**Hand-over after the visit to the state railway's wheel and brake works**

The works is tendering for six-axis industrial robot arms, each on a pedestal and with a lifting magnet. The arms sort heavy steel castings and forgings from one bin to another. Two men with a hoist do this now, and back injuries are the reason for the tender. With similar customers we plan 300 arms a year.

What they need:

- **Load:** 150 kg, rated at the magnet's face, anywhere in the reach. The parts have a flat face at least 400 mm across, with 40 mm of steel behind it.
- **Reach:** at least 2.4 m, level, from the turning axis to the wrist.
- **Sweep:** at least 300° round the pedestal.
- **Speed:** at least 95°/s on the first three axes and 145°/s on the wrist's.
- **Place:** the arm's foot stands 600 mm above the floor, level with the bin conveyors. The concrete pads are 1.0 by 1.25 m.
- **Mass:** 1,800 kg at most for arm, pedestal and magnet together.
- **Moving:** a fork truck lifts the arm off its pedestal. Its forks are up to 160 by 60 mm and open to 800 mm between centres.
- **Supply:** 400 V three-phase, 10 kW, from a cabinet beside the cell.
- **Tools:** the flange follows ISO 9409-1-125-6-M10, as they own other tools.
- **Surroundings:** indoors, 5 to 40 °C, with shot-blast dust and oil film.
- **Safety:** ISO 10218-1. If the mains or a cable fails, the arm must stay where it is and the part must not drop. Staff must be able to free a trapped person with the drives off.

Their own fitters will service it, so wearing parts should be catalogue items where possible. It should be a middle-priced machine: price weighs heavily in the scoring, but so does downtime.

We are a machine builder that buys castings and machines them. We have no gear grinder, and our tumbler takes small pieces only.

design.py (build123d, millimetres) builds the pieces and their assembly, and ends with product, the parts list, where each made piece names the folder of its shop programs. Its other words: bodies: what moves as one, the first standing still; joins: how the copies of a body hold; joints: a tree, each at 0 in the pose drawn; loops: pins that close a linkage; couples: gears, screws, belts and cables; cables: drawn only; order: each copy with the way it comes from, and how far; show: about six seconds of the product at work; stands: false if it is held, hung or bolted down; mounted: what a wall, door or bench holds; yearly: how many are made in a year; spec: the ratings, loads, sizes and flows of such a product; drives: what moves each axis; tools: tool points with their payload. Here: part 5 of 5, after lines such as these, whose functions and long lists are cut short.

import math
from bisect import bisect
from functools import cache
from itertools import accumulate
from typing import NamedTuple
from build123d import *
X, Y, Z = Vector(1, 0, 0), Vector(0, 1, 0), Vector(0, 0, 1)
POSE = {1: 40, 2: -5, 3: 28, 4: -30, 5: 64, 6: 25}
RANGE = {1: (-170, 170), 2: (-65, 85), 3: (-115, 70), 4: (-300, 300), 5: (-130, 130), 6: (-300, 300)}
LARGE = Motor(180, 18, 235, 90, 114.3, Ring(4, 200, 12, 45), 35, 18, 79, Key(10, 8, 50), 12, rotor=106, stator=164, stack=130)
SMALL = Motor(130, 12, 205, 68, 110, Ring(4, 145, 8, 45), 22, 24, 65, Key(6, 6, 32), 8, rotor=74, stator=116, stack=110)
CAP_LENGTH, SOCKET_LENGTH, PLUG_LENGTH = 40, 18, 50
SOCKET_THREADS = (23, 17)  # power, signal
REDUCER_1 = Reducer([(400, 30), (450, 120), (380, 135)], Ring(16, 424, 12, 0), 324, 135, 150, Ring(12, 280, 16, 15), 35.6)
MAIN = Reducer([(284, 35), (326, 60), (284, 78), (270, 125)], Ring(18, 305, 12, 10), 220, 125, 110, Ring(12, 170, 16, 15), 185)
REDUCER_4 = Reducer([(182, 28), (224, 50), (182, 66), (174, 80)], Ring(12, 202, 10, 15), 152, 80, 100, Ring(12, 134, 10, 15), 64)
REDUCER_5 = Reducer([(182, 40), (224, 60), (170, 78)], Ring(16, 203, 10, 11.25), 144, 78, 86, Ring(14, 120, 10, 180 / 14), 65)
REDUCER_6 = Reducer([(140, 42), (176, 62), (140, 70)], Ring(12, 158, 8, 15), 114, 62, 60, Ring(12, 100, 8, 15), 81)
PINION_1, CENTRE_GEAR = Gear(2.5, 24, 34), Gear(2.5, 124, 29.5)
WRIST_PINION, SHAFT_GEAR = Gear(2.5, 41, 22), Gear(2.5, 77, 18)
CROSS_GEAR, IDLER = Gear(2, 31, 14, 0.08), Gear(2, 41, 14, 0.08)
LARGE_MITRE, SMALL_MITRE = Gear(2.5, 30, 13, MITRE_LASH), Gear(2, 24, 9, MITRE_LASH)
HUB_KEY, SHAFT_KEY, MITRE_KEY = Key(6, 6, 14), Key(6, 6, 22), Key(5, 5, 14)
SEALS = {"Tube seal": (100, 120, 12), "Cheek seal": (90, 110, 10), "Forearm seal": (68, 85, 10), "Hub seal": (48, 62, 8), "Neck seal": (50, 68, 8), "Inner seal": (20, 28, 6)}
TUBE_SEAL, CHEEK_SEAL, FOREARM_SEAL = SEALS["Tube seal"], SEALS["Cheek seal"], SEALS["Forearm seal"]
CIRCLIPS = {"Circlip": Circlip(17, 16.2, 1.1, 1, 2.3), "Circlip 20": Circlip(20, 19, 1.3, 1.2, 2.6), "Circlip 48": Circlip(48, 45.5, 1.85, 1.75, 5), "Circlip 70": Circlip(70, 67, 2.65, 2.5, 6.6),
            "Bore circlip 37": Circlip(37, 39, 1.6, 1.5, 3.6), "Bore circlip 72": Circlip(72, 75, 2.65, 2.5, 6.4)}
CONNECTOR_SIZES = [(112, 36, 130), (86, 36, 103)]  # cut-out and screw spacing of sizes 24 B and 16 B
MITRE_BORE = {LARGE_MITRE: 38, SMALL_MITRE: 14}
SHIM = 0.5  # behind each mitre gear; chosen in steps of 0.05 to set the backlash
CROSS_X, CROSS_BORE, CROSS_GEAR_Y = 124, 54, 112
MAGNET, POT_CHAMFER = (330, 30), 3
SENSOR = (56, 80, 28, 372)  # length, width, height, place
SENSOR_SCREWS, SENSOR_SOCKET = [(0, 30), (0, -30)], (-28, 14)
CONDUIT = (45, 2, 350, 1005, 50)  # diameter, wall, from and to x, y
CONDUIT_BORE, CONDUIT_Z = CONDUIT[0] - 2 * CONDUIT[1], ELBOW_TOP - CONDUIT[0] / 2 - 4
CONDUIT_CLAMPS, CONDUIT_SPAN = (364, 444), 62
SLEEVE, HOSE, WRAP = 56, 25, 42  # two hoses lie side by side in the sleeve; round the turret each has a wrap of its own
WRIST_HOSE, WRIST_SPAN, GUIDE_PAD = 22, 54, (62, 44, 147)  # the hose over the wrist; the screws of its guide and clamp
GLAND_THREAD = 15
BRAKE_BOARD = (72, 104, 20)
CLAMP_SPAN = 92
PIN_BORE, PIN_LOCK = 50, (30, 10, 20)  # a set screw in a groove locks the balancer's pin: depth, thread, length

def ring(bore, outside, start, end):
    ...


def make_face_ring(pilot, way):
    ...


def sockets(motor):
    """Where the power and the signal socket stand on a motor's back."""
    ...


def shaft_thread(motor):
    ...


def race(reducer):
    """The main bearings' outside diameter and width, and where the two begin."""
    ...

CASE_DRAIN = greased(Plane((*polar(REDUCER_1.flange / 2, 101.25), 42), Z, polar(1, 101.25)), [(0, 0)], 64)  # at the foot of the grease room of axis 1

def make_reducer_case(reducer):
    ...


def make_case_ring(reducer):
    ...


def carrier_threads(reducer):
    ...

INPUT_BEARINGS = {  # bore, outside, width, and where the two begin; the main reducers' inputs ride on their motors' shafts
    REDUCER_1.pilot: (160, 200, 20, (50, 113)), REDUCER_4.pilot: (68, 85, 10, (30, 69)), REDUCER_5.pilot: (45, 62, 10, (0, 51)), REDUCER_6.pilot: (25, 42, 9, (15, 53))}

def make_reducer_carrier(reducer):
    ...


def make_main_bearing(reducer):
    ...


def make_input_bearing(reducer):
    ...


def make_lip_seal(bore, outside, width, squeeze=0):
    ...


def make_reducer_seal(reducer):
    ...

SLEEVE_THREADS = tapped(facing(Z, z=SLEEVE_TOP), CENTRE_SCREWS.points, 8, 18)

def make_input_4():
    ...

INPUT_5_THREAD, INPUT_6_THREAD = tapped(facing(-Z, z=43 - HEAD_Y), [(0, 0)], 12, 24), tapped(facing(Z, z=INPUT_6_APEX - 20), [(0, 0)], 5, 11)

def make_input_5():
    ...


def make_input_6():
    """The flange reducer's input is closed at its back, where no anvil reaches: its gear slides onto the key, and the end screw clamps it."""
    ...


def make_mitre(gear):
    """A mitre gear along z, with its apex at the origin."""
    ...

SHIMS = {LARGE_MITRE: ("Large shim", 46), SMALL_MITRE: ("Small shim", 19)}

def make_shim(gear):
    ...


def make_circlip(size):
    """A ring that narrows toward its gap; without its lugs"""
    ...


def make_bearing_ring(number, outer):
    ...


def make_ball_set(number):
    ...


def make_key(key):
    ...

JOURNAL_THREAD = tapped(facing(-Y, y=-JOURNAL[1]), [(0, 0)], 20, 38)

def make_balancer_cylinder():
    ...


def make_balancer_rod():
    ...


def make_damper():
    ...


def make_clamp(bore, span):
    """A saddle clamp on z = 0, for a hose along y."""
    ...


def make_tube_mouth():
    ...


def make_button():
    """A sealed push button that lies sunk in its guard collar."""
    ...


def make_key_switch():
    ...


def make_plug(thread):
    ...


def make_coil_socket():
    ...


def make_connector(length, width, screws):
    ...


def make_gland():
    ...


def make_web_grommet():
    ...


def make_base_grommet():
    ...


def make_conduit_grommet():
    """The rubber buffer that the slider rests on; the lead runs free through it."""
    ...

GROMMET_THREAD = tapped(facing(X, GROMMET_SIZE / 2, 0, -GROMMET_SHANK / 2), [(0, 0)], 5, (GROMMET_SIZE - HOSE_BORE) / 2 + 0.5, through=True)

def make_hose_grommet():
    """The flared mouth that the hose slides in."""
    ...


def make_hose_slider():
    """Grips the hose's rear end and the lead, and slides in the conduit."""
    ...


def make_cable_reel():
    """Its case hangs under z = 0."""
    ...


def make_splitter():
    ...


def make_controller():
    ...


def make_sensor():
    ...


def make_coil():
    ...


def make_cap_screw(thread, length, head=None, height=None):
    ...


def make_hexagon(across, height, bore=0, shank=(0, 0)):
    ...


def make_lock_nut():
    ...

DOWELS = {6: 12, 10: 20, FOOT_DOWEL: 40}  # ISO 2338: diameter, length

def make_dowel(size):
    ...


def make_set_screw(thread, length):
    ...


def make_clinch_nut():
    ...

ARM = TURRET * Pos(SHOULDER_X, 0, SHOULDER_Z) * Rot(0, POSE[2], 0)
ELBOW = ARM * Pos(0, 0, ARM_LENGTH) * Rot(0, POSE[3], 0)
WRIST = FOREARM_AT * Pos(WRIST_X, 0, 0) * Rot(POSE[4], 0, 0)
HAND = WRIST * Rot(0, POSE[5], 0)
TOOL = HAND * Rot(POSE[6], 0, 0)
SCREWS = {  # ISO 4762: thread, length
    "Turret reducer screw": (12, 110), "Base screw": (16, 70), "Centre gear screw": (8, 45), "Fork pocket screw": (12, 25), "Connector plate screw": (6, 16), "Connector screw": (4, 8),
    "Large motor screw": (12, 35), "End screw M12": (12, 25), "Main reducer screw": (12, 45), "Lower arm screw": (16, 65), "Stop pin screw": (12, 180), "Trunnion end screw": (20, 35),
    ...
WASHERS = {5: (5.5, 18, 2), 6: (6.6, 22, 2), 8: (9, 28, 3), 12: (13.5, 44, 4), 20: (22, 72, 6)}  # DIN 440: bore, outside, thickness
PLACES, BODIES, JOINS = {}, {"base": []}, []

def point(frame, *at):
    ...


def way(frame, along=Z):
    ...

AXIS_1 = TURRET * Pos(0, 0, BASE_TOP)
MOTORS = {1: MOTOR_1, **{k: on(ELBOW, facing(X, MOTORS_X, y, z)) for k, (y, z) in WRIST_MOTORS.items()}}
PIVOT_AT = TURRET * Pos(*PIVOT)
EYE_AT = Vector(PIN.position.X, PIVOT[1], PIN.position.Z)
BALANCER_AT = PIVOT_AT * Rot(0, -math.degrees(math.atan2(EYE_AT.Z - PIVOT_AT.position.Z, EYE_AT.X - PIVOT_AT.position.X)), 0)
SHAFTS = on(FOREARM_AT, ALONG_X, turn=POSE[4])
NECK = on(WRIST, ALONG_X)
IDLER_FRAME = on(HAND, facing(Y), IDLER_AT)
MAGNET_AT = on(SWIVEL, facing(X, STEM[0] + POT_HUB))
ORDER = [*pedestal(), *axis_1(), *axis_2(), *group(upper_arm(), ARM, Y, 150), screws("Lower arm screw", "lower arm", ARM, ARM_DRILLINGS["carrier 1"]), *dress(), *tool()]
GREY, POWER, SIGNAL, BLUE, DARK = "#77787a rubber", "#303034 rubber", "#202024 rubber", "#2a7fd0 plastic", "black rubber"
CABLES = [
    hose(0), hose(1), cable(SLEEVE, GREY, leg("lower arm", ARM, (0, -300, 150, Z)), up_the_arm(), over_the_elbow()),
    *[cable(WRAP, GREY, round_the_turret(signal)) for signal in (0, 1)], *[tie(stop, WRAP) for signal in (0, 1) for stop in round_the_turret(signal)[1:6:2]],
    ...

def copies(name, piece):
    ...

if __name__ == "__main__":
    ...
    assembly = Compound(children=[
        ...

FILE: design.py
        *copies("Main reducer carrier O-ring", make_face_ring(MAIN.pilot, -1)),  # Main reducer carrier O-ring
        *copies("Roll reducer case", make_reducer_case(REDUCER_4)),  # Roll reducer case
        *copies("Roll reducer carrier", make_reducer_carrier(REDUCER_4)),  # Roll reducer carrier
        *copies("Roll reducer input", make_input_4()),  # Roll reducer input
        *copies("Roll reducer input bearing", make_input_bearing(REDUCER_4)),  # Roll reducer input bearing
        *copies("Roll reducer bearing", make_main_bearing(REDUCER_4)),  # Roll reducer bearing
        *copies("Roll reducer seal", make_reducer_seal(REDUCER_4)),  # Roll reducer seal
        *copies("Roll reducer input seal", make_lip_seal(*FOREARM_SEAL, squeeze=1.2)),  # Roll reducer input seal
        *copies("Roll reducer case O-ring", make_case_ring(REDUCER_4)),  # Roll reducer case O-ring
        *copies("Roll reducer carrier O-ring", make_face_ring(REDUCER_4.pilot, -1)),  # Roll reducer carrier O-ring
        *copies("Bend reducer case", make_reducer_case(REDUCER_5)),  # Bend reducer case
        *copies("Bend reducer carrier", make_reducer_carrier(REDUCER_5)),  # Bend reducer carrier
        *copies("Bend reducer input", make_input_5()),  # Bend reducer input
        *copies("Bend reducer input bearing", make_input_bearing(REDUCER_5)),  # Bend reducer input bearing
        *copies("Bend reducer bearing", make_main_bearing(REDUCER_5)),  # Bend reducer bearing
        *copies("Bend reducer seal", make_reducer_seal(REDUCER_5)),  # Bend reducer seal
        *copies("Bend reducer case O-ring", make_case_ring(REDUCER_5)),  # Bend reducer case O-ring
        *copies("Bend reducer carrier O-ring", make_face_ring(REDUCER_5.pilot, -1)),  # Bend reducer carrier O-ring
        *copies("Flange reducer case", make_reducer_case(REDUCER_6)),  # Flange reducer case
        *copies("Flange reducer carrier", make_reducer_carrier(REDUCER_6)),  # Flange reducer carrier
        *copies("Flange reducer input", make_input_6()),  # Flange reducer input
        *copies("Flange reducer input bearing", make_input_bearing(REDUCER_6)),  # Flange reducer input bearing
        *copies("Flange reducer bearing", make_main_bearing(REDUCER_6)),  # Flange reducer bearing
        *copies("Flange reducer seal", make_reducer_seal(REDUCER_6)),  # Flange reducer seal
        *copies("Flange reducer case O-ring", make_case_ring(REDUCER_6)),  # Flange reducer case O-ring
        *copies("Flange reducer carrier O-ring", make_face_ring(REDUCER_6.pilot, -1)),  # Flange reducer carrier O-ring
        *copies("Bearing 6008 outer ring", make_bearing_ring("6008", True)),  # Bearing 6008 outer ring
        *copies("Bearing 6008 inner ring", make_bearing_ring("6008", False)),  # Bearing 6008 inner ring
        *copies("Bearing 6014 outer ring", make_bearing_ring("6014", True)),  # Bearing 6014 outer ring
        *copies("Bearing 6014 inner ring", make_bearing_ring("6014", False)),  # Bearing 6014 inner ring
        *copies("Bearing 6203 outer ring", make_bearing_ring("6203", True)),  # Bearing 6203 outer ring
        *copies("Bearing 6203 inner ring", make_bearing_ring("6203", False)),  # Bearing 6203 inner ring
        *copies("Bearing 6904 outer ring", make_bearing_ring("6904", True)),  # Bearing 6904 outer ring
        *copies("Bearing 6904 inner ring", make_bearing_ring("6904", False)),  # Bearing 6904 inner ring
        *copies("Bearing 6910 outer ring", make_bearing_ring("6910", True)),  # Bearing 6910 outer ring
        *copies("Bearing 6910 inner ring", make_bearing_ring("6910", False)),  # Bearing 6910 inner ring
        *copies("Bearing 6818 outer ring", make_bearing_ring("6818", True)),  # Bearing 6818 outer ring
        *copies("Bearing 6818 inner ring", make_bearing_ring("6818", False)),  # Bearing 6818 inner ring
        *copies("Bearing 6902 outer ring", make_bearing_ring("6902", True)),  # Bearing 6902 outer ring
        *copies("Bearing 6902 inner ring", make_bearing_ring("6902", False)),  # Bearing 6902 inner ring
        *copies("Bearing 7002 outer ring", make_bearing_ring("7002", True)),  # Bearing 7002 outer ring
        *copies("Bearing 7002 inner ring", make_bearing_ring("7002", False)),  # Bearing 7002 inner ring
        *copies("Bearing 7002 balls", make_ball_set("7002")),  # Bearing 7002 balls
        *copies("Bearing 6804 outer ring", make_bearing_ring("6804", True)),  # Bearing 6804 outer ring
        *copies("Bearing 6804 inner ring", make_bearing_ring("6804", False)),  # Bearing 6804 inner ring
        *copies("Bearing 6809 outer ring", make_bearing_ring("6809", True)),  # Bearing 6809 outer ring
        *copies("Bearing 6809 inner ring", make_bearing_ring("6809", False)),  # Bearing 6809 inner ring
        *copies("Bearing 6824 outer ring", make_bearing_ring("6824", True)),  # Bearing 6824 outer ring
        *copies("Bearing 6824 inner ring", make_bearing_ring("6824", False)),  # Bearing 6824 inner ring
        *copies("Bearing 22207 outer ring", make_bearing_ring("22207", True)),  # Bearing 22207 outer ring
        *copies("Bearing 22207 inner ring", make_bearing_ring("22207", False)),  # Bearing 22207 inner ring
        *copies("Bearing DU5590 outer ring", make_bearing_ring("DU5590", True)),  # Bearing DU5590 outer ring
        *copies("Bearing DU5590 inner ring", make_bearing_ring("DU5590", False)),  # Bearing DU5590 inner ring
        *copies("Large mitre gear", make_mitre(LARGE_MITRE)),  # Large mitre gear
        *copies("Small mitre gear", make_mitre(SMALL_MITRE)),  # Small mitre gear
        *copies("Large shim", make_shim(LARGE_MITRE)),  # Large shim
        *copies("Small shim", make_shim(SMALL_MITRE)),  # Small shim
        *copies("Circlip", make_circlip(CIRCLIPS["Circlip"])),  # Circlip
        *copies("Circlip 20", make_circlip(CIRCLIPS["Circlip 20"])),  # Circlip 20
        *copies("Circlip 48", make_circlip(CIRCLIPS["Circlip 48"])),  # Circlip 48
        *copies("Circlip 70", make_circlip(CIRCLIPS["Circlip 70"])),  # Circlip 70
        *copies("Bore circlip 37", make_circlip(CIRCLIPS["Bore circlip 37"])),  # Bore circlip 37
        *copies("Bore circlip 72", make_circlip(CIRCLIPS["Bore circlip 72"])),  # Bore circlip 72
        *copies("Hub key", make_key(HUB_KEY)),  # Hub key
        *copies("Shaft key", make_key(SHAFT_KEY)),  # Shaft key
        *copies("Mitre key", make_key(MITRE_KEY)),  # Mitre key
        *copies("Tube seal", make_lip_seal(*TUBE_SEAL)),  # Tube seal
        *copies("Cheek seal", make_lip_seal(*CHEEK_SEAL)),  # Cheek seal
        *copies("Forearm seal", make_lip_seal(*SEALS["Forearm seal"])),  # Forearm seal
        *copies("Hub seal", make_lip_seal(*SEALS["Hub seal"])),  # Hub seal
        *copies("Neck seal", make_lip_seal(*SEALS["Neck seal"])),  # Neck seal
        *copies("Inner seal", make_lip_seal(*SEALS["Inner seal"])),  # Inner seal
        *copies("Balancer cylinder", make_balancer_cylinder()),  # Balancer cylinder
        *copies("Balancer rod", make_balancer_rod()),  # Balancer rod
        *copies("Damper", make_damper()),  # Damper
        *copies("Twin hose clamp", make_clamp(2 * HOSE + 2, CLAMP_SPAN)),  # Twin hose clamp
        *copies("Sleeve clamp", make_clamp(SLEEVE + 1, CLAMP_SPAN)),  # Sleeve clamp
        *copies("Hose clamp", make_clamp(HOSE + 1, CLAMP_SPAN)),  # Hose clamp
        *copies("Conduit clamp", make_clamp(CONDUIT[0], CONDUIT_SPAN)),  # Conduit clamp
        *copies("Hose guide", make_clamp(WRIST_HOSE + 8, WRIST_SPAN)),  # Hose guide
        *copies("Tool hose clamp", make_clamp(WRIST_HOSE, WRIST_SPAN)),  # Tool hose clamp
        *copies("Tube mouth", make_tube_mouth()),  # Tube mouth
        *copies("Motor plug", make_plug(SOCKET_THREADS[0])),  # Motor plug
        *copies("Signal plug", make_plug(SOCKET_THREADS[1])),  # Signal plug
        *copies("Coil plug", make_plug(12)),  # Coil plug
        *copies("Sensor plug", make_plug(12)),  # Sensor plug
        *copies("Coil socket", make_coil_socket()),  # Coil socket
        *copies("Base connector", make_connector(*CONNECTOR_SIZES[0])),  # Base connector
        *copies("Signal connector", make_connector(*CONNECTOR_SIZES[1])),  # Signal connector
        *copies("Release button", make_button()),  # Release button
        *copies("Key switch", make_key_switch()),  # Key switch
        *copies("Switch nut", make_hexagon(19, 3, 16)),  # Switch nut
        *copies("Cable gland", make_gland()),  # Cable gland
        *copies("Gland nut", make_hexagon(20, 4, 16)),  # Gland nut
        *copies("Web grommet", make_web_grommet()),  # Web grommet
        *copies("Base grommet", make_base_grommet()),  # Base grommet
        *copies("Hose grommet", make_hose_grommet()),  # Hose grommet
        *copies("Conduit grommet", make_conduit_grommet()),  # Conduit grommet
        *copies("Hose slider", make_hose_slider()),  # Hose slider
        *copies("Cable reel", make_cable_reel()),  # Cable reel
        *copies("Harness splitter", make_splitter()),  # Harness splitter
        *copies("Magnet controller", make_controller()),  # Magnet controller
        *copies("Part sensor", make_sensor()),  # Part sensor
        *copies("Magnet coil", make_coil()),  # Magnet coil
        *copies("Grease plug", make_set_screw(8, 6)),  # Grease plug
        *copies("Foot bolt", make_hexagon(36, 15, shank=(24, 70))),  # Foot bolt
        *copies("Foot washer", ring(25, 44, 0, 4)),  # Foot washer
        *copies("Swivel nut", make_lock_nut()),  # Swivel nut
        *copies("Earth nut", make_hexagon(13, 6.8, 8)),  # Earth nut
        *copies("Earth washer", ring(8.4, 16, 0, 1.6)),  # Earth washer
        *copies("Dowel 6", make_dowel(6)),  # Dowel 6
        *copies("Dowel 10", make_dowel(10)),  # Dowel 10
        *copies("Dowel 16", make_dowel(16)),  # Dowel 16
        *copies("End washer M5", ring(*WASHERS[5][:2], 0, WASHERS[5][2])),  # End washer M5
        *copies("End washer M8", ring(*WASHERS[8][:2], 0, WASHERS[8][2])),  # End washer M8
        *copies("End washer M12", ring(*WASHERS[12][:2], 0, WASHERS[12][2])),  # End washer M12
        *copies("End washer M6", ring(*WASHERS[6][:2], 0, WASHERS[6][2])),  # End washer M6
        *copies("End washer M20", ring(*WASHERS[20][:2], 0, WASHERS[20][2])),  # End washer M20
        *copies("Stand-off 8", ring(3, 4.2, 0, 8)),  # Stand-off 8
        *copies("Stand-off 20", ring(3, 4.2, 0, 20)),  # Stand-off 20
        *copies("Board screw", make_cap_screw(3, 6, 5.6, 2.4)),  # Board screw
        *copies("Clinch nut", make_clinch_nut()),  # Clinch nut
        *copies("Hood screw", make_cap_screw(5, 8, 9.5, 2.75)),  # Hood screw
        *copies("Conduit screw", make_cap_screw(5, 8, 9.5, 2.75)),  # Conduit screw
        *copies("Turret reducer screw", make_cap_screw(*SCREWS["Turret reducer screw"])),  # Turret reducer screw
        *copies("Base screw", make_cap_screw(*SCREWS["Base screw"])),  # Base screw
        *copies("Centre gear screw", make_cap_screw(*SCREWS["Centre gear screw"])),  # Centre gear screw
        *copies("Fork pocket screw", make_cap_screw(*SCREWS["Fork pocket screw"])),  # Fork pocket screw
        *copies("Connector plate screw", make_cap_screw(*SCREWS["Connector plate screw"])),  # Connector plate screw
        *copies("Connector screw", make_cap_screw(*SCREWS["Connector screw"])),  # Connector screw
        *copies("Large motor screw", make_cap_screw(*SCREWS["Large motor screw"])),  # Large motor screw
        *copies("End screw M12", make_cap_screw(*SCREWS["End screw M12"])),  # End screw M12
        *copies("Main reducer screw", make_cap_screw(*SCREWS["Main reducer screw"])),  # Main reducer screw
        *copies("Lower arm screw", make_cap_screw(*SCREWS["Lower arm screw"])),  # Lower arm screw
        *copies("Stop pin screw", make_cap_screw(*SCREWS["Stop pin screw"])),  # Stop pin screw
        *copies("Pin set screw", make_set_screw(*PIN_LOCK[1:])),  # Pin set screw
        *copies("Draw bolt", make_cap_screw(*SCREWS["Draw bolt"])),  # Draw bolt
        *copies("Neck screw", make_cap_screw(*SCREWS["Neck screw"])),  # Neck screw
        *copies("Mitre end screw", make_cap_screw(*SCREWS["Mitre end screw"])),  # Mitre end screw
        *copies("Trunnion end screw", make_cap_screw(*SCREWS["Trunnion end screw"])),  # Trunnion end screw
        *copies("Panel screw", make_cap_screw(*SCREWS["Panel screw"])),  # Panel screw
        *copies("Clamp screw", make_cap_screw(*SCREWS["Clamp screw"])),  # Clamp screw
        *copies("Forearm screw", make_cap_screw(*SCREWS["Forearm screw"])),  # Forearm screw
        *copies("Small motor screw", make_cap_screw(*SCREWS["Small motor screw"])),  # Small motor screw
        *copies("Pinion end screw", make_cap_screw(*SCREWS["Pinion end screw"])),  # Pinion end screw
        *copies("Roll reducer screw", make_cap_screw(*SCREWS["Roll reducer screw"])),  # Roll reducer screw
        *copies("Wrist screw", make_cap_screw(*SCREWS["Wrist screw"])),  # Wrist screw
        *copies("Trunnion screw", make_cap_screw(*SCREWS["Trunnion screw"])),  # Trunnion screw
        *copies("Cartridge screw", make_cap_screw(*SCREWS["Cartridge screw"])),  # Cartridge screw
        *copies("Gear cover screw", make_cap_screw(*SCREWS["Gear cover screw"])),  # Gear cover screw
        *copies("Bend carrier screw", make_cap_screw(*SCREWS["Bend carrier screw"])),  # Bend carrier screw
        *copies("Reducer cover screw", make_cap_screw(*SCREWS["Reducer cover screw"])),  # Reducer cover screw
        *copies("Flange reducer screw", make_cap_screw(*SCREWS["Flange reducer screw"])),  # Flange reducer screw
        *copies("Flange screw", make_cap_screw(*SCREWS["Flange screw"])),  # Flange screw
        *copies("Adapter screw", make_cap_screw(*SCREWS["Adapter screw"])),  # Adapter screw
        *copies("Yoke screw", make_cap_screw(*SCREWS["Yoke screw"])),  # Yoke screw
        *copies("Magnet screw", make_cap_screw(*SCREWS["Magnet screw"])),  # Magnet screw
        *copies("Swivel screw", make_cap_screw(*SCREWS["Swivel screw"])),  # Swivel screw
        *copies("Sensor screw", make_cap_screw(*SCREWS["Sensor screw"])),  # Sensor screw
        *copies("Short clamp screw", make_cap_screw(*SCREWS["Short clamp screw"])),  # Short clamp screw
        *copies("Box screw", make_cap_screw(*SCREWS["Box screw"])),  # Box screw
        *copies("Splitter screw", make_cap_screw(*SCREWS["Splitter screw"])),  # Splitter screw
        *copies("Retainer screw", make_cap_screw(*SCREWS["Retainer screw"])),  # Retainer screw
        *copies("Earth screw", make_cap_screw(*SCREWS["Earth screw"])),  # Earth screw
    ])

GREEN, BLACK, WHITE, BEIGE = "#0d8c5e paint", "#28282c paint", "#e4e2de paint", "#c4c2ac paint"
IRON, CAST_ALLOY, ALLOY = "ductile iron", "aluminium A356", "aluminium 6061-T6"
MILD, TUBE_STEEL, SHEET = "mild steel S235", "structural steel S355", "steel DC01"
SHAFT_STEEL, CARBON_STEEL = "alloy steel 42CrMo4", "steel C45"
SHAFTING, STAINLESS = "hardened shaft steel", "stainless steel 304"
MADE = [
    (MILD, WHITE, "Floor plate", "Pedestal wall", "Pedestal top"),
    (IRON, BLACK, "Base"),
    (IRON, GREEN, "Turret", "Lower arm", "Elbow housing", "Wrist body", "Tilt housing", "Reducer cover"),
    (CAST_ALLOY, GREEN, "Forearm", "Gear cover"),  # the foundry delivers them heat treated to T6
    (MILD, BLACK, "Fork pocket", "Connector plate", "Conduit", "Conduit stay", "Magnet stem"),
    (TUBE_STEEL, BLACK, "Box carrier"),
    (MILD, "#30282a paint", "Magnet pot"),
    (SHEET, GREEN, "Brake panel"),
    (SHEET, BEIGE, "Box tray", "Box hood"),
    ("rubber NBR", "black rubber", "Connector gasket", "Panel gasket"),
    ("FR4", "green plastic", "Battery board", "Brake board"),
    # The spur gears are of steel that is hardened and tempered before it is cut (30 HRC), and are hobbed last, on their ground bores or seats, to grade 6 or 7: no quench follows to move them.
    # Each mesh has 0.08 module of backlash, which takes up 0.27 of radial error at module 2.5. At rated torque and full speed the flanks bear 600 MPa at most, and this steel lasts at 640.
    (SHAFT_STEEL, "steel", "Centre gear", "Turret pinion", "Wrist pinion", "Shaft gear", "Middle gear", "Cross shaft", "Idler"),
    (TUBE_STEEL, "steel", "Cable tube", "Outer shaft", "Middle shaft"),
    (SHAFT_STEEL, "steel", "Balancer pin", "Outer hub", "Middle hub", "Coupling", "Middle sleeve", "Inner sleeve", "Hollow mitre shaft", "Inner mitre shaft", "Trunnion", "Idler pin", "Tool flange"),
    (SHAFT_STEEL, "blackened steel", "Stop pin"),
    (SHAFTING, "steel", "Inner shaft"),
    (CARBON_STEEL, "steel", "Neck cartridge", "Cross cartridge", "Bearing spacer", "Hub spacer", "Outer neck spacer", "Inner neck spacer"),
    (STAINLESS, "steel", "Roll scale"),
    (ALLOY, "aluminium", "Tool adapter"),
    (ALLOY, BLACK, "Tool yoke"),
]


def threads(*groups):
    """The tapped holes of groups of holes."""
    return [{"male": False, "d": h.thread, "pitch": h.pitch, "from": point(Location(h.plane), *at, 0), "to": point(Location(h.plane), *at, -h.thread_depth)} for h in groups if h.thread for at in h.points]


def thread(male, diameter, pitch, start, end, at=(0, 0)):
    return {"male": male, "d": diameter, "pitch": pitch, "from": [*at, start], "to": [*at, end]}


def bought(name, grams, finish="steel", material="steel", **more):
    return {"bought": name, "grams": round(grams, 1), "finish": finish, "material": material, **more}


def motor_pieces(name, size, unit, grams):
    back = -size.length
    return {f"{name} housing": bought(unit, 0.26 * grams, BLACK, "aluminium", threads=[thread(True, d, 1, back, back - SOCKET_LENGTH, at) for at, d in zip(sockets(size), SOCKET_THREADS)]),
            f"{name} stator": bought(unit, 0.39 * grams, "copper"), f"{name} rotor": bought(unit, 0.21 * grams, threads=threads(shaft_thread(size))), f"{name} bearing": bought(unit, 0.01 * grams),
            f"{name} brake": bought(unit, 0.11 * grams, "blackened steel"), f"{name} encoder": bought(unit, 0.01 * grams, "red plastic", "plastic"), f"{name} O-ring": bought(unit, 4, "black rubber", "rubber FKM")}


def reducer_pieces(name, size, unit, grams, finish, input_threads=()):
    inside = {f"{name} input bearing": bought(unit, 0.01 * grams, "chrome")} if size.pilot in INPUT_BEARINGS else {}
    return {**inside, f"{name} case": bought(unit, 0.34 * grams, finish, threads=threads(CASE_DRAIN) if size is REDUCER_1 else []),
            f"{name} carrier": bought(unit, 0.57 * grams, threads=[] if size is REDUCER_5 else threads(carrier_threads(size))),
            f"{name} input": bought(unit, 0.04 * grams, threads=threads(*input_threads)), f"{name} bearing": bought(unit, (race(size)[0] ** 2 - size.carrier ** 2) * race(size)[1] / 200, "chrome"),
            **{f"{name} {part}": bought(unit, size.flange / 30, "black rubber", "rubber FKM") for part in ["seal", "case O-ring", "carrier O-ring"] + ["input seal"] * (size is REDUCER_4)}}


def hinge(name, parent, moves, frame, along=Z, axis=None):
    return {"name": name, "type": "hinge", "on": parent, "moves": moves, "at": point(frame, 0, 0, 0), "axis": way(frame, along), **({"range": [limit - POSE[axis] for limit in RANGE[axis]]} if axis else {})}


def couple(follows, drive, ratio, *between, **more):
    return {"follows": follows, "drive": drive, "ratio": ratio, "between": list(between), **more}


def drive(axis, motor_copy, rated, peak, speed, **more):
    size, number = motor_copy
    return {"joint": f"axis {axis}", "by": [f"{size} motor stator-{number}", f"{size} motor rotor-{number}"], "rated": rated, "peak": peak, "speed": speed, "brake": True, **more}


SPUR, CROSS = SHAFT_GEAR.teeth / WRIST_PINION.teeth, CROSS_GEAR.teeth / IDLER.teeth
BALANCER_UNIT = "pulling nitrogen gas spring balancer cylinder, 20 kN closed, 32 kN at 270 of its stroke of 295, with gauge"
BALL = "deep groove ball bearing"
BEARING_NAMES = {
    "6008": (f"{BALL} 6008 C3", 190), "6014": (f"{BALL} 6014 C3", 600), "6804": (f"{BALL} 6804-2RS C3", 18), "6809": (f"{BALL} 6809-2RS C3", 40), "6904": (f"{BALL} 6904 C3", 37), "6910": (f"{BALL} 6910 C3", 130),
    "6818": (f"{BALL} 6818 C3", 280), "6824": (f"{BALL} 6824", 540), "6902": (f"{BALL} 6902 C3", 16), "22207": ("sealed spherical roller bearing 35x72x28, greased for life, 85 kN static", 520),
    "DU5590": ("sealed double-row tapered roller bearing 55x90x60, preset and greased for life, 220 kN static", 1400)}

product = {
    "name": "Six-axis industrial robot arm with magnet tool",
    "yearly": 300,
    "pieces": {
        **{name: {"folder": name.lower().replace(" ", "_"), "material": material, "finish": finish} for material, finish, *names in MADE for name in names},
        **motor_pieces("Large motor", LARGE, "AC servo motor, 180 frame, 400 V 5.5 kW, 35 N m at 1500 rpm, 3000 rpm at most, with 24 V 50 N m spring brake, thermistor and absolute encoder", 26000),
        **motor_pieces("Small motor", SMALL, "AC servo motor, 130 frame, 400 V 3 kW, 14.3 N m at 2000 rpm, 3000 rpm at most, with 24 V 20 N m spring brake, thermistor and absolute encoder", 12500),
        **reducer_pieces("Turret reducer", REDUCER_1, "hollow cycloidal reducer, size 450 C, 35.6 to 1, 4500 N m", 92000, BLACK, [SLEEVE_THREADS]),
        **reducer_pieces("Main reducer", MAIN, "cycloidal reducer, size 500 N, 185 to 1, 4900 N m", 57000, GREEN),
        **reducer_pieces("Roll reducer", REDUCER_4, "hollow cycloidal reducer, size 130 C, 64 to 1, 1300 N m", 14000, GREEN),
        **reducer_pieces("Bend reducer", REDUCER_5, "cycloidal reducer, size 130 N, 65 to 1, 1300 N m", 13500, GREEN, [INPUT_5_THREAD]),
        **reducer_pieces("Flange reducer", REDUCER_6, "cycloidal reducer, size 70 N, 81 to 1, 700 N m", 7500, "steel", [INPUT_6_THREAD]),
        **{f"Bearing 6203 {side} ring": {"bought": "BEARING 6203"} for side in ("outer", "inner")},
        **{f"Bearing {n} {side} ring": bought(name, grams / 2) for n, (name, grams) in BEARING_NAMES.items() for side in ("outer", "inner")},
        **{f"Bearing 7002 {part}": bought("angular contact ball bearing 7002", grams) for part, grams in (("outer ring", 14), ("inner ring", 9), ("balls", 7))},
        "Large mitre gear": bought("ground mitre gear, module 2.5, 30 teeth, case hardened", 360),
        "Small mitre gear": bought("ground mitre gear, module 2, 24 teeth, case hardened", 130),
        **{name: bought(f"shim ring {MITRE_BORE[gear]}x{outside}x{SHIM}", (outside ** 2 - MITRE_BORE[gear] ** 2) * SHIM / 162) for gear, (name, outside) in SHIMS.items()},
        **{name: bought(f"circlip DIN {472 if c.inside else 471} {c.size}x{c.thickness}", c.size * c.width * c.thickness / 45, "blackened steel", "spring steel", flexible=True) for name, c in CIRCLIPS.items()},
        **{name: bought(f"parallel key DIN 6885 A {k.width}x{k.height}x{k.length}", math.prod(k) / 140) for name, k in (("Hub key", HUB_KEY), ("Shaft key", SHAFT_KEY), ("Mitre key", MITRE_KEY))},
        **{name: bought("radial shaft seal DIN 3760 {}x{}x{} FKM".format(*size), size[1] * size[2] / 28, "black rubber", "rubber FKM") for name, size in SEALS.items()},
        "Balancer cylinder": bought(BALANCER_UNIT, 14000, BLACK, threads=threads(JOURNAL_THREAD)),
        "Balancer rod": bought(BALANCER_UNIT, 2800, "chrome"),
        "Damper": bought("polyurethane buffer sleeve 31x44x36", 32, "black plastic", "TPU"),
        # Each clamp is two halves with a rubber liner that its screws draw onto the hose; it is drawn as one piece
        **{name: bought(f"saddle clamp {bore}", 2 * bore, "zinc steel") for name, bore in (("Twin hose clamp", 2 * HOSE + 2), ("Sleeve clamp", SLEEVE + 1), ("Hose clamp", HOSE + 1), ("Conduit clamp", CONDUIT[0]), ("Tool hose clamp", WRIST_HOSE))},
        "Motor plug": bought("keyed M23 servo plug, 630 V 30 A", 110, "zinc steel", "zinc", threads=[thread(False, 23, 1, 0, 10)]),
        "Signal plug": bought("keyed M17 encoder plug, 60 V 3 A", 60, "zinc steel", "zinc", threads=[thread(False, 17, 1, 0, 10)]),
        "Coil plug": bought("keyed M12 power plug, L-coded, 63 V 16 A", 30, "black plastic", "PA6", threads=[thread(False, 12, 1, 0, 10)]),
        "Sensor plug": bought("keyed M12 sensor plug, A-coded, 60 V 4 A", 25, BLUE, "PA6", threads=[thread(False, 12, 1, 0, 10)]),
        "Coil socket": bought("M12 panel socket, L-coded, 63 V 16 A, for M16 x 1.5", 25, "zinc steel", "brass", threads=[thread(True, 16, 1.5, 0, -12), thread(True, 12, 1, 5, SOCKET_LENGTH)]),
        "Signal connector": bought("keyed heavy-duty connector, size 16 B, 72 contacts, 250 V 10 A", 340, "grey paint", "aluminium"),
        "Release button": bought("sealed push button 16 mm, IP67, with guard collar and solder pins, 24 V 2 A", 12, "black plastic", "PA6", threads=[thread(True, 16, 1, 0, -BRAKE_BOARD[2])]),
        "Key switch": bought("sealed key switch 16 mm, IP67, spring return, 24 V 4 A", 25, "chrome", "zinc", threads=[thread(True, 16, 1, 0, -BRAKE_BOARD[2])]),
        "Switch nut": bought("switch lock nut M16 x 1", 3, "zinc steel", threads=[thread(False, 16, 1, 0, 3)]),
        "Hose guide": bought(f"polyamide sliding saddle {WRIST_HOSE + 8}", 20, "black plastic", "PA6"),
        "Tube mouth": bought("flared polyamide end bush for a tube of 90 bore", 45, "black plastic", "PA6"),
        "Base connector": bought("keyed heavy-duty connector, size 24 B, 500 V 40 A", 420, "grey paint", "aluminium"),
        "Cable gland": bought("cable gland M16 x 1.5, long thread, for 5 to 10", 9, "black plastic", "PA6", threads=[thread(True, 16, 1.5, 0, -GLAND_THREAD)]),
        **{f"{name} grommet": bought(f"split multi-cable grommet and cord grip for a bore of {bore}", grams, "black rubber", "rubber EPDM") for name, bore, grams in (("Web", 56, 60), ("Base", 90, 120))},
        "Conduit grommet": bought(f"rubber buffer grommet for a bore of {CONDUIT_BORE}", 30, "black rubber", "rubber EPDM"),
        "Hose grommet": bought(f"flared polyamide sliding bush for a hose of {WRIST_HOSE}, in a bore of {CONDUIT_BORE}", 18, "black plastic", "PA6", threads=threads(GROMMET_THREAD)),
        "Hose slider": bought(f"split polyamide end cuff with cord grip for a hose of {WRIST_HOSE}", 30, "black plastic", "PA6"),
        "Cable reel": bought("spring cable reel with five-way slip ring, 24 V 10 A, for 0.7 m of 8 mm lead, pull 25 to 40 N", 700, "black plastic", "PA6"),
        "Gland nut": bought("gland lock nut M16 x 1.5", 2, "black plastic", "PA6", threads=[thread(False, 16, 1.5, 0, 4)]),
        "Harness splitter": bought("terminal box with plug-in terminals, 500 V 40 A", 450, "black plastic", "PA6"),
        "Magnet controller": bought("lifting magnet controller 24 V 10 A with demagnetiser and backup battery", 1900, "grey plastic", "plastic"),
        "Part sensor": bought("optical part sensor 24 V", 180, "#e0dcc4 plastic", "plastic", threads=[{"male": True, "d": 12, "pitch": 1, "from": [SENSOR[0] / 2, *SENSOR_SOCKET], "to": [SENSOR[0] / 2 + 12, *SENSOR_SOCKET]}]),
        "Magnet coil": bought("potted magnet coil 24 V 120 W", 4600, "#3c2c2c plastic", "copper"),
        "Grease plug": bought("screw plug DIN 906 M8 x 1", 2, threads=[thread(True, 8, 1, 0, -6)]),
        "Pin set screw": {"bought": "ISO4026 M{}x{}".format(*PIN_LOCK[1:])}, "Foot bolt": {"bought": "ISO4017 M24x70"}, "Foot washer": {"bought": "ISO7089 M24"}, "Swivel nut": {"bought": "ISO7040 M16"}, "Earth nut": {"bought": "ISO4032 M8"}, "Earth washer": {"bought": "ISO7089 M8"},
        **{f"Dowel {size}": {"bought": f"ISO2338 {size}x{length}"} for size, length in DOWELS.items()},
        **{f"End washer M{size}": bought(f"washer DIN 440 M{size}", outside ** 2 * thick / 180) for size, (_, outside, thick) in WASHERS.items()},
        "Stand-off 8": {"bought": "STANDOFF M3x8"}, "Stand-off 20": {"bought": "STANDOFF M3x20"}, "Board screw": {"bought": "ISO7045 M3x6"}, "Clinch nut": {"bought": "CLINCH M5"}, **{name: {"bought": "ISO7380 M5x8"} for name in ("Hood screw", "Conduit screw")},
        **{name: {"bought": f"ISO4762 M{size}x{length}", "finish": GREEN if name in ("Reducer cover screw", "Roll reducer screw", "Wrist screw", "Lower arm screw", "Gear cover screw") else "blackened steel"} for name, (size, length) in SCREWS.items()},
    },
    "bodies": BODIES,
    # Every gear room is closed by lip seals and has a fill and a drain plug. The elbow's fast spur gears run in oil, the others in grease; the forearm's hollow is dry.
    "joins": JOINS,
    "joints": [
        hinge("axis 1", "base", "turret", AXIS_1, Z, 1), hinge("axis 2", "turret", "lower arm", ARM, Y, 2), hinge("axis 3", "lower arm", "elbow", ELBOW, Y, 3),
        # With the hand bent back toward the conduit the tool would meet it in the last 8 degrees of axis 5, and where the hose lies round the neck the hand would pinch it in the last 20;
        # with this tool the controller bars those corners
        hinge("axis 4", "elbow", "wrist", WRIST, X, 4), hinge("axis 5", "wrist", "hand", HAND, Y, 5), hinge("axis 6", "hand", "flange", TOOL, X, 6),
        hinge("balancer", "turret", "balancer", PIVOT_AT, Y) | {"range": [-28, 32]},
        {"name": "balancer rod", "type": "slide", "on": "balancer", "moves": "balancer rod", "at": point(BALANCER_AT, 0, 0, 0), "axis": way(BALANCER_AT, X), "range": [-1, 269]},
        hinge("centre gear", "turret", "centre gear", AXIS_1), hinge("rotor 1", "turret", "rotor 1", MOTORS[1], -Z),
        hinge("rotor 2", "turret", "rotor 2", MOTORS[2], -Z), hinge("rotor 3", "elbow", "rotor 3", MOTORS[3], -Z),
        hinge("outer shaft", "elbow", "outer shaft", SHAFTS), hinge("rotor 4", "elbow", "rotor 4", MOTORS[4]),
        hinge("bend input", "hand", "bend input", WRIST, Y), hinge("middle shaft", "wrist", "middle shaft", NECK),
        hinge("roll share 5", "elbow", "roll share 5", MOTORS[5]), hinge("rotor 5", "roll share 5", "rotor 5", MOTORS[5]),
        hinge("roll share 6", "elbow", "roll share 6", MOTORS[6]), hinge("bend share 6", "roll share 6", "bend share 6", MOTORS[6]), hinge("inner shaft", "bend share 6", "inner shaft", MOTORS[6]),
        hinge("flange input", "hand", "flange input", HAND, X), hinge("second cross shaft", "hand", "second cross shaft", HAND * Pos(CROSS_X, 0, 0), Y),
        hinge("idler", "hand", "idler", IDLER_FRAME), hinge("bend share", "wrist", "bend share", HAND, Y), hinge("first cross shaft", "bend share", "first cross shaft", HAND, Y),
    ],
    "loops": [{"between": ["balancer rod", "lower arm"], "at": list(EYE_AT), "axis": [0, 1, 0]}],

    "couples": [
        couple("centre gear", "axis 1", -REDUCER_1.ratio, "Turret reducer input-1", "Turret reducer carrier-1", unit=True),
        couple("rotor 1", "centre gear", -CENTRE_GEAR.teeth / PINION_1.teeth, "Turret pinion-1", "Centre gear-1"),
        couple("rotor 2", "axis 2", MAIN.ratio, "Main reducer input-1", "Main reducer carrier-1", unit=True),
        couple("rotor 3", "axis 3", -MAIN.ratio, "Main reducer input-2", "Main reducer carrier-2", unit=True),
        couple("outer shaft", "axis 4", REDUCER_4.ratio, "Roll reducer input-1", "Roll reducer carrier-1", unit=True),
        couple("rotor 4", "outer shaft", -SPUR, "Wrist pinion-1", "Shaft gear-1"),
        couple("bend input", "axis 5", -REDUCER_5.ratio, "Bend reducer input-1", "Bend reducer carrier-1", unit=True),
        couple("middle shaft", "bend input", 1 / REDUCER_5.ratio - 1, "Large mitre gear-1", "Large mitre gear-2"),
        couple("roll share 5", "axis 4", -SPUR, "Wrist pinion-2", "Middle gear-1"),
        couple("rotor 5", "middle shaft", -SPUR, "Wrist pinion-2", "Middle gear-1"),
        couple("flange input", "axis 6", REDUCER_6.ratio, "Flange reducer input-1", "Flange reducer carrier-1", unit=True),
        couple("second cross shaft", "flange input", -1, "Small mitre gear-3", "Small mitre gear-4"),
        couple("idler", "second cross shaft", -CROSS, "Idler-1", "Cross shaft-2"),
        couple("first cross shaft", "idler", -1 / CROSS, "Cross shaft-1", "Idler-1"),
        couple("bend share", "axis 5", 1, "Cross shaft-1", "Idler-1"),
        *[couple(share, joint, 1, "Small mitre gear-1", "Small mitre gear-2") for share, joint in (("roll share 6", "axis 4"), ("bend share 6", "bend share"), ("inner shaft", "first cross shaft"))],
    ],
    "drives": [drive(1, ("Large", 1), 4500, 11000, 98), drive(2, ("Large", 2), 4900, 12000, 95), drive(3, ("Large", 3), 4900, 12000, 95),
               drive(4, ("Small", 1), 1300, 3000, 145), drive(5, ("Small", 2), 1300, 3000, 145, **{"with": "axis 4"}), drive(6, ("Small", 3), 700, 1700, 220, **{"with": "axis 5"})],
    "tools": [{"on": "Magnet pot-1", "at": point(MAGNET_AT, 0, 0, MAGNET[1]), "payload_kg": 150}],  # 185 kg with the tool
    # Supply. The controller stands in a cabinet of its own; two keyed connectors on the base take its cables.
    #   400 V three-phase from six servo drivers in the cabinet, behind its main switch and fuses: 13 A rated and 30 A peak for motors 1 to 3, 7 A and 16 A for motors 4 to 6; plugs 30 A, cores 4 mm2.
    #   Each power cable has its earth core; the power connector's earth goes to the stud on the base, which also takes the bond to the cabinet.
    #   24 V, fused at 4 A, for the brakes (0.5 A each), each switched by its driver's brake output; 5 V, 1 A from the drivers for the encoders.
    #   3.6 V from the fused cell on the battery board keeps the encoders' turn counts. 24 V, fused at 10 A, from the cabinet for the magnet's controller and the part sensor.
    # Motors 1 and 2: phases and brake by a 14 mm power lead, encoder and thermistor by a 9 mm signal lead, from the base connectors up the cable tube to the motor's two plugs.
    # Motors 3 to 6: the same cores in the power hose and the signal hose to the splitter on the elbow, and from there by two leads to each motor.
    # Brake board on the turret, by a 9 mm lead from the signal connector: its own 24 V, fused at 4 A, is live only while the cabinet's mode key stands at service, which locks the drives out.
    #   A brake lifts while the key switch and its button are both held. A 33 V suppressor across each coil lets the brake close at once.
    # Magnet: power hose, splitter, 10 mm lead, controller in the box, the reel's slip ring, 8 mm lead through the wrist's hose to the coil's plug (5 A in two cores of 1 mm2).
    #   Part sensor: three more cores of that lead, which branch off behind the tool's clamp, and the blue lead from the box to an input of the cabinet.
    #   The blue lead into the box also has the cabinet's outputs "grip" and "release" and its inputs "current flows" and "battery good"; the controller keeps its state until it is told otherwise.
    #   2,100 ampere-turns give 1.5 T in the centre pole and 22 kN on thick, flat steel; at a friction of 0.15 that holds 3.1 kN sideways, where 150 kg ask 2.3 kN in a stop from full speed.
    # The stop buttons are on the cabinet and its pendant: they open the drivers' safe torque off inputs and their brake outputs, and the springs close the brakes. The magnet holds on its battery.
    "cables": CABLES,
    "order": ORDER,
    "show": [{"move": {"axis 2": 42, "axis 3": -22, "axis 4": 30, "axis 5": -20, "axis 6": 65}, "seconds": 1.4}, {"move": {"axis 2": 0, "axis 3": -25, "axis 5": 20}, "seconds": 1},
             {"move": {"axis 1": -170, "axis 6": -90}, "seconds": 2}, {"move": {"axis 2": 36, "axis 3": -12, "axis 5": -22}, "seconds": 1},
             {"move": {"axis 1": 0, "axis 2": 0, "axis 3": 0, "axis 4": 0, "axis 5": 0, "axis 6": 0}, "seconds": 2}],
    "stands": False,
    "mounted": ["Floor plate-1"],
    "spec": {"grams": 1610000, "volts": 400, "watts": 10000, "mates": [["Tool flange-1", "PCD 125"]]},
}
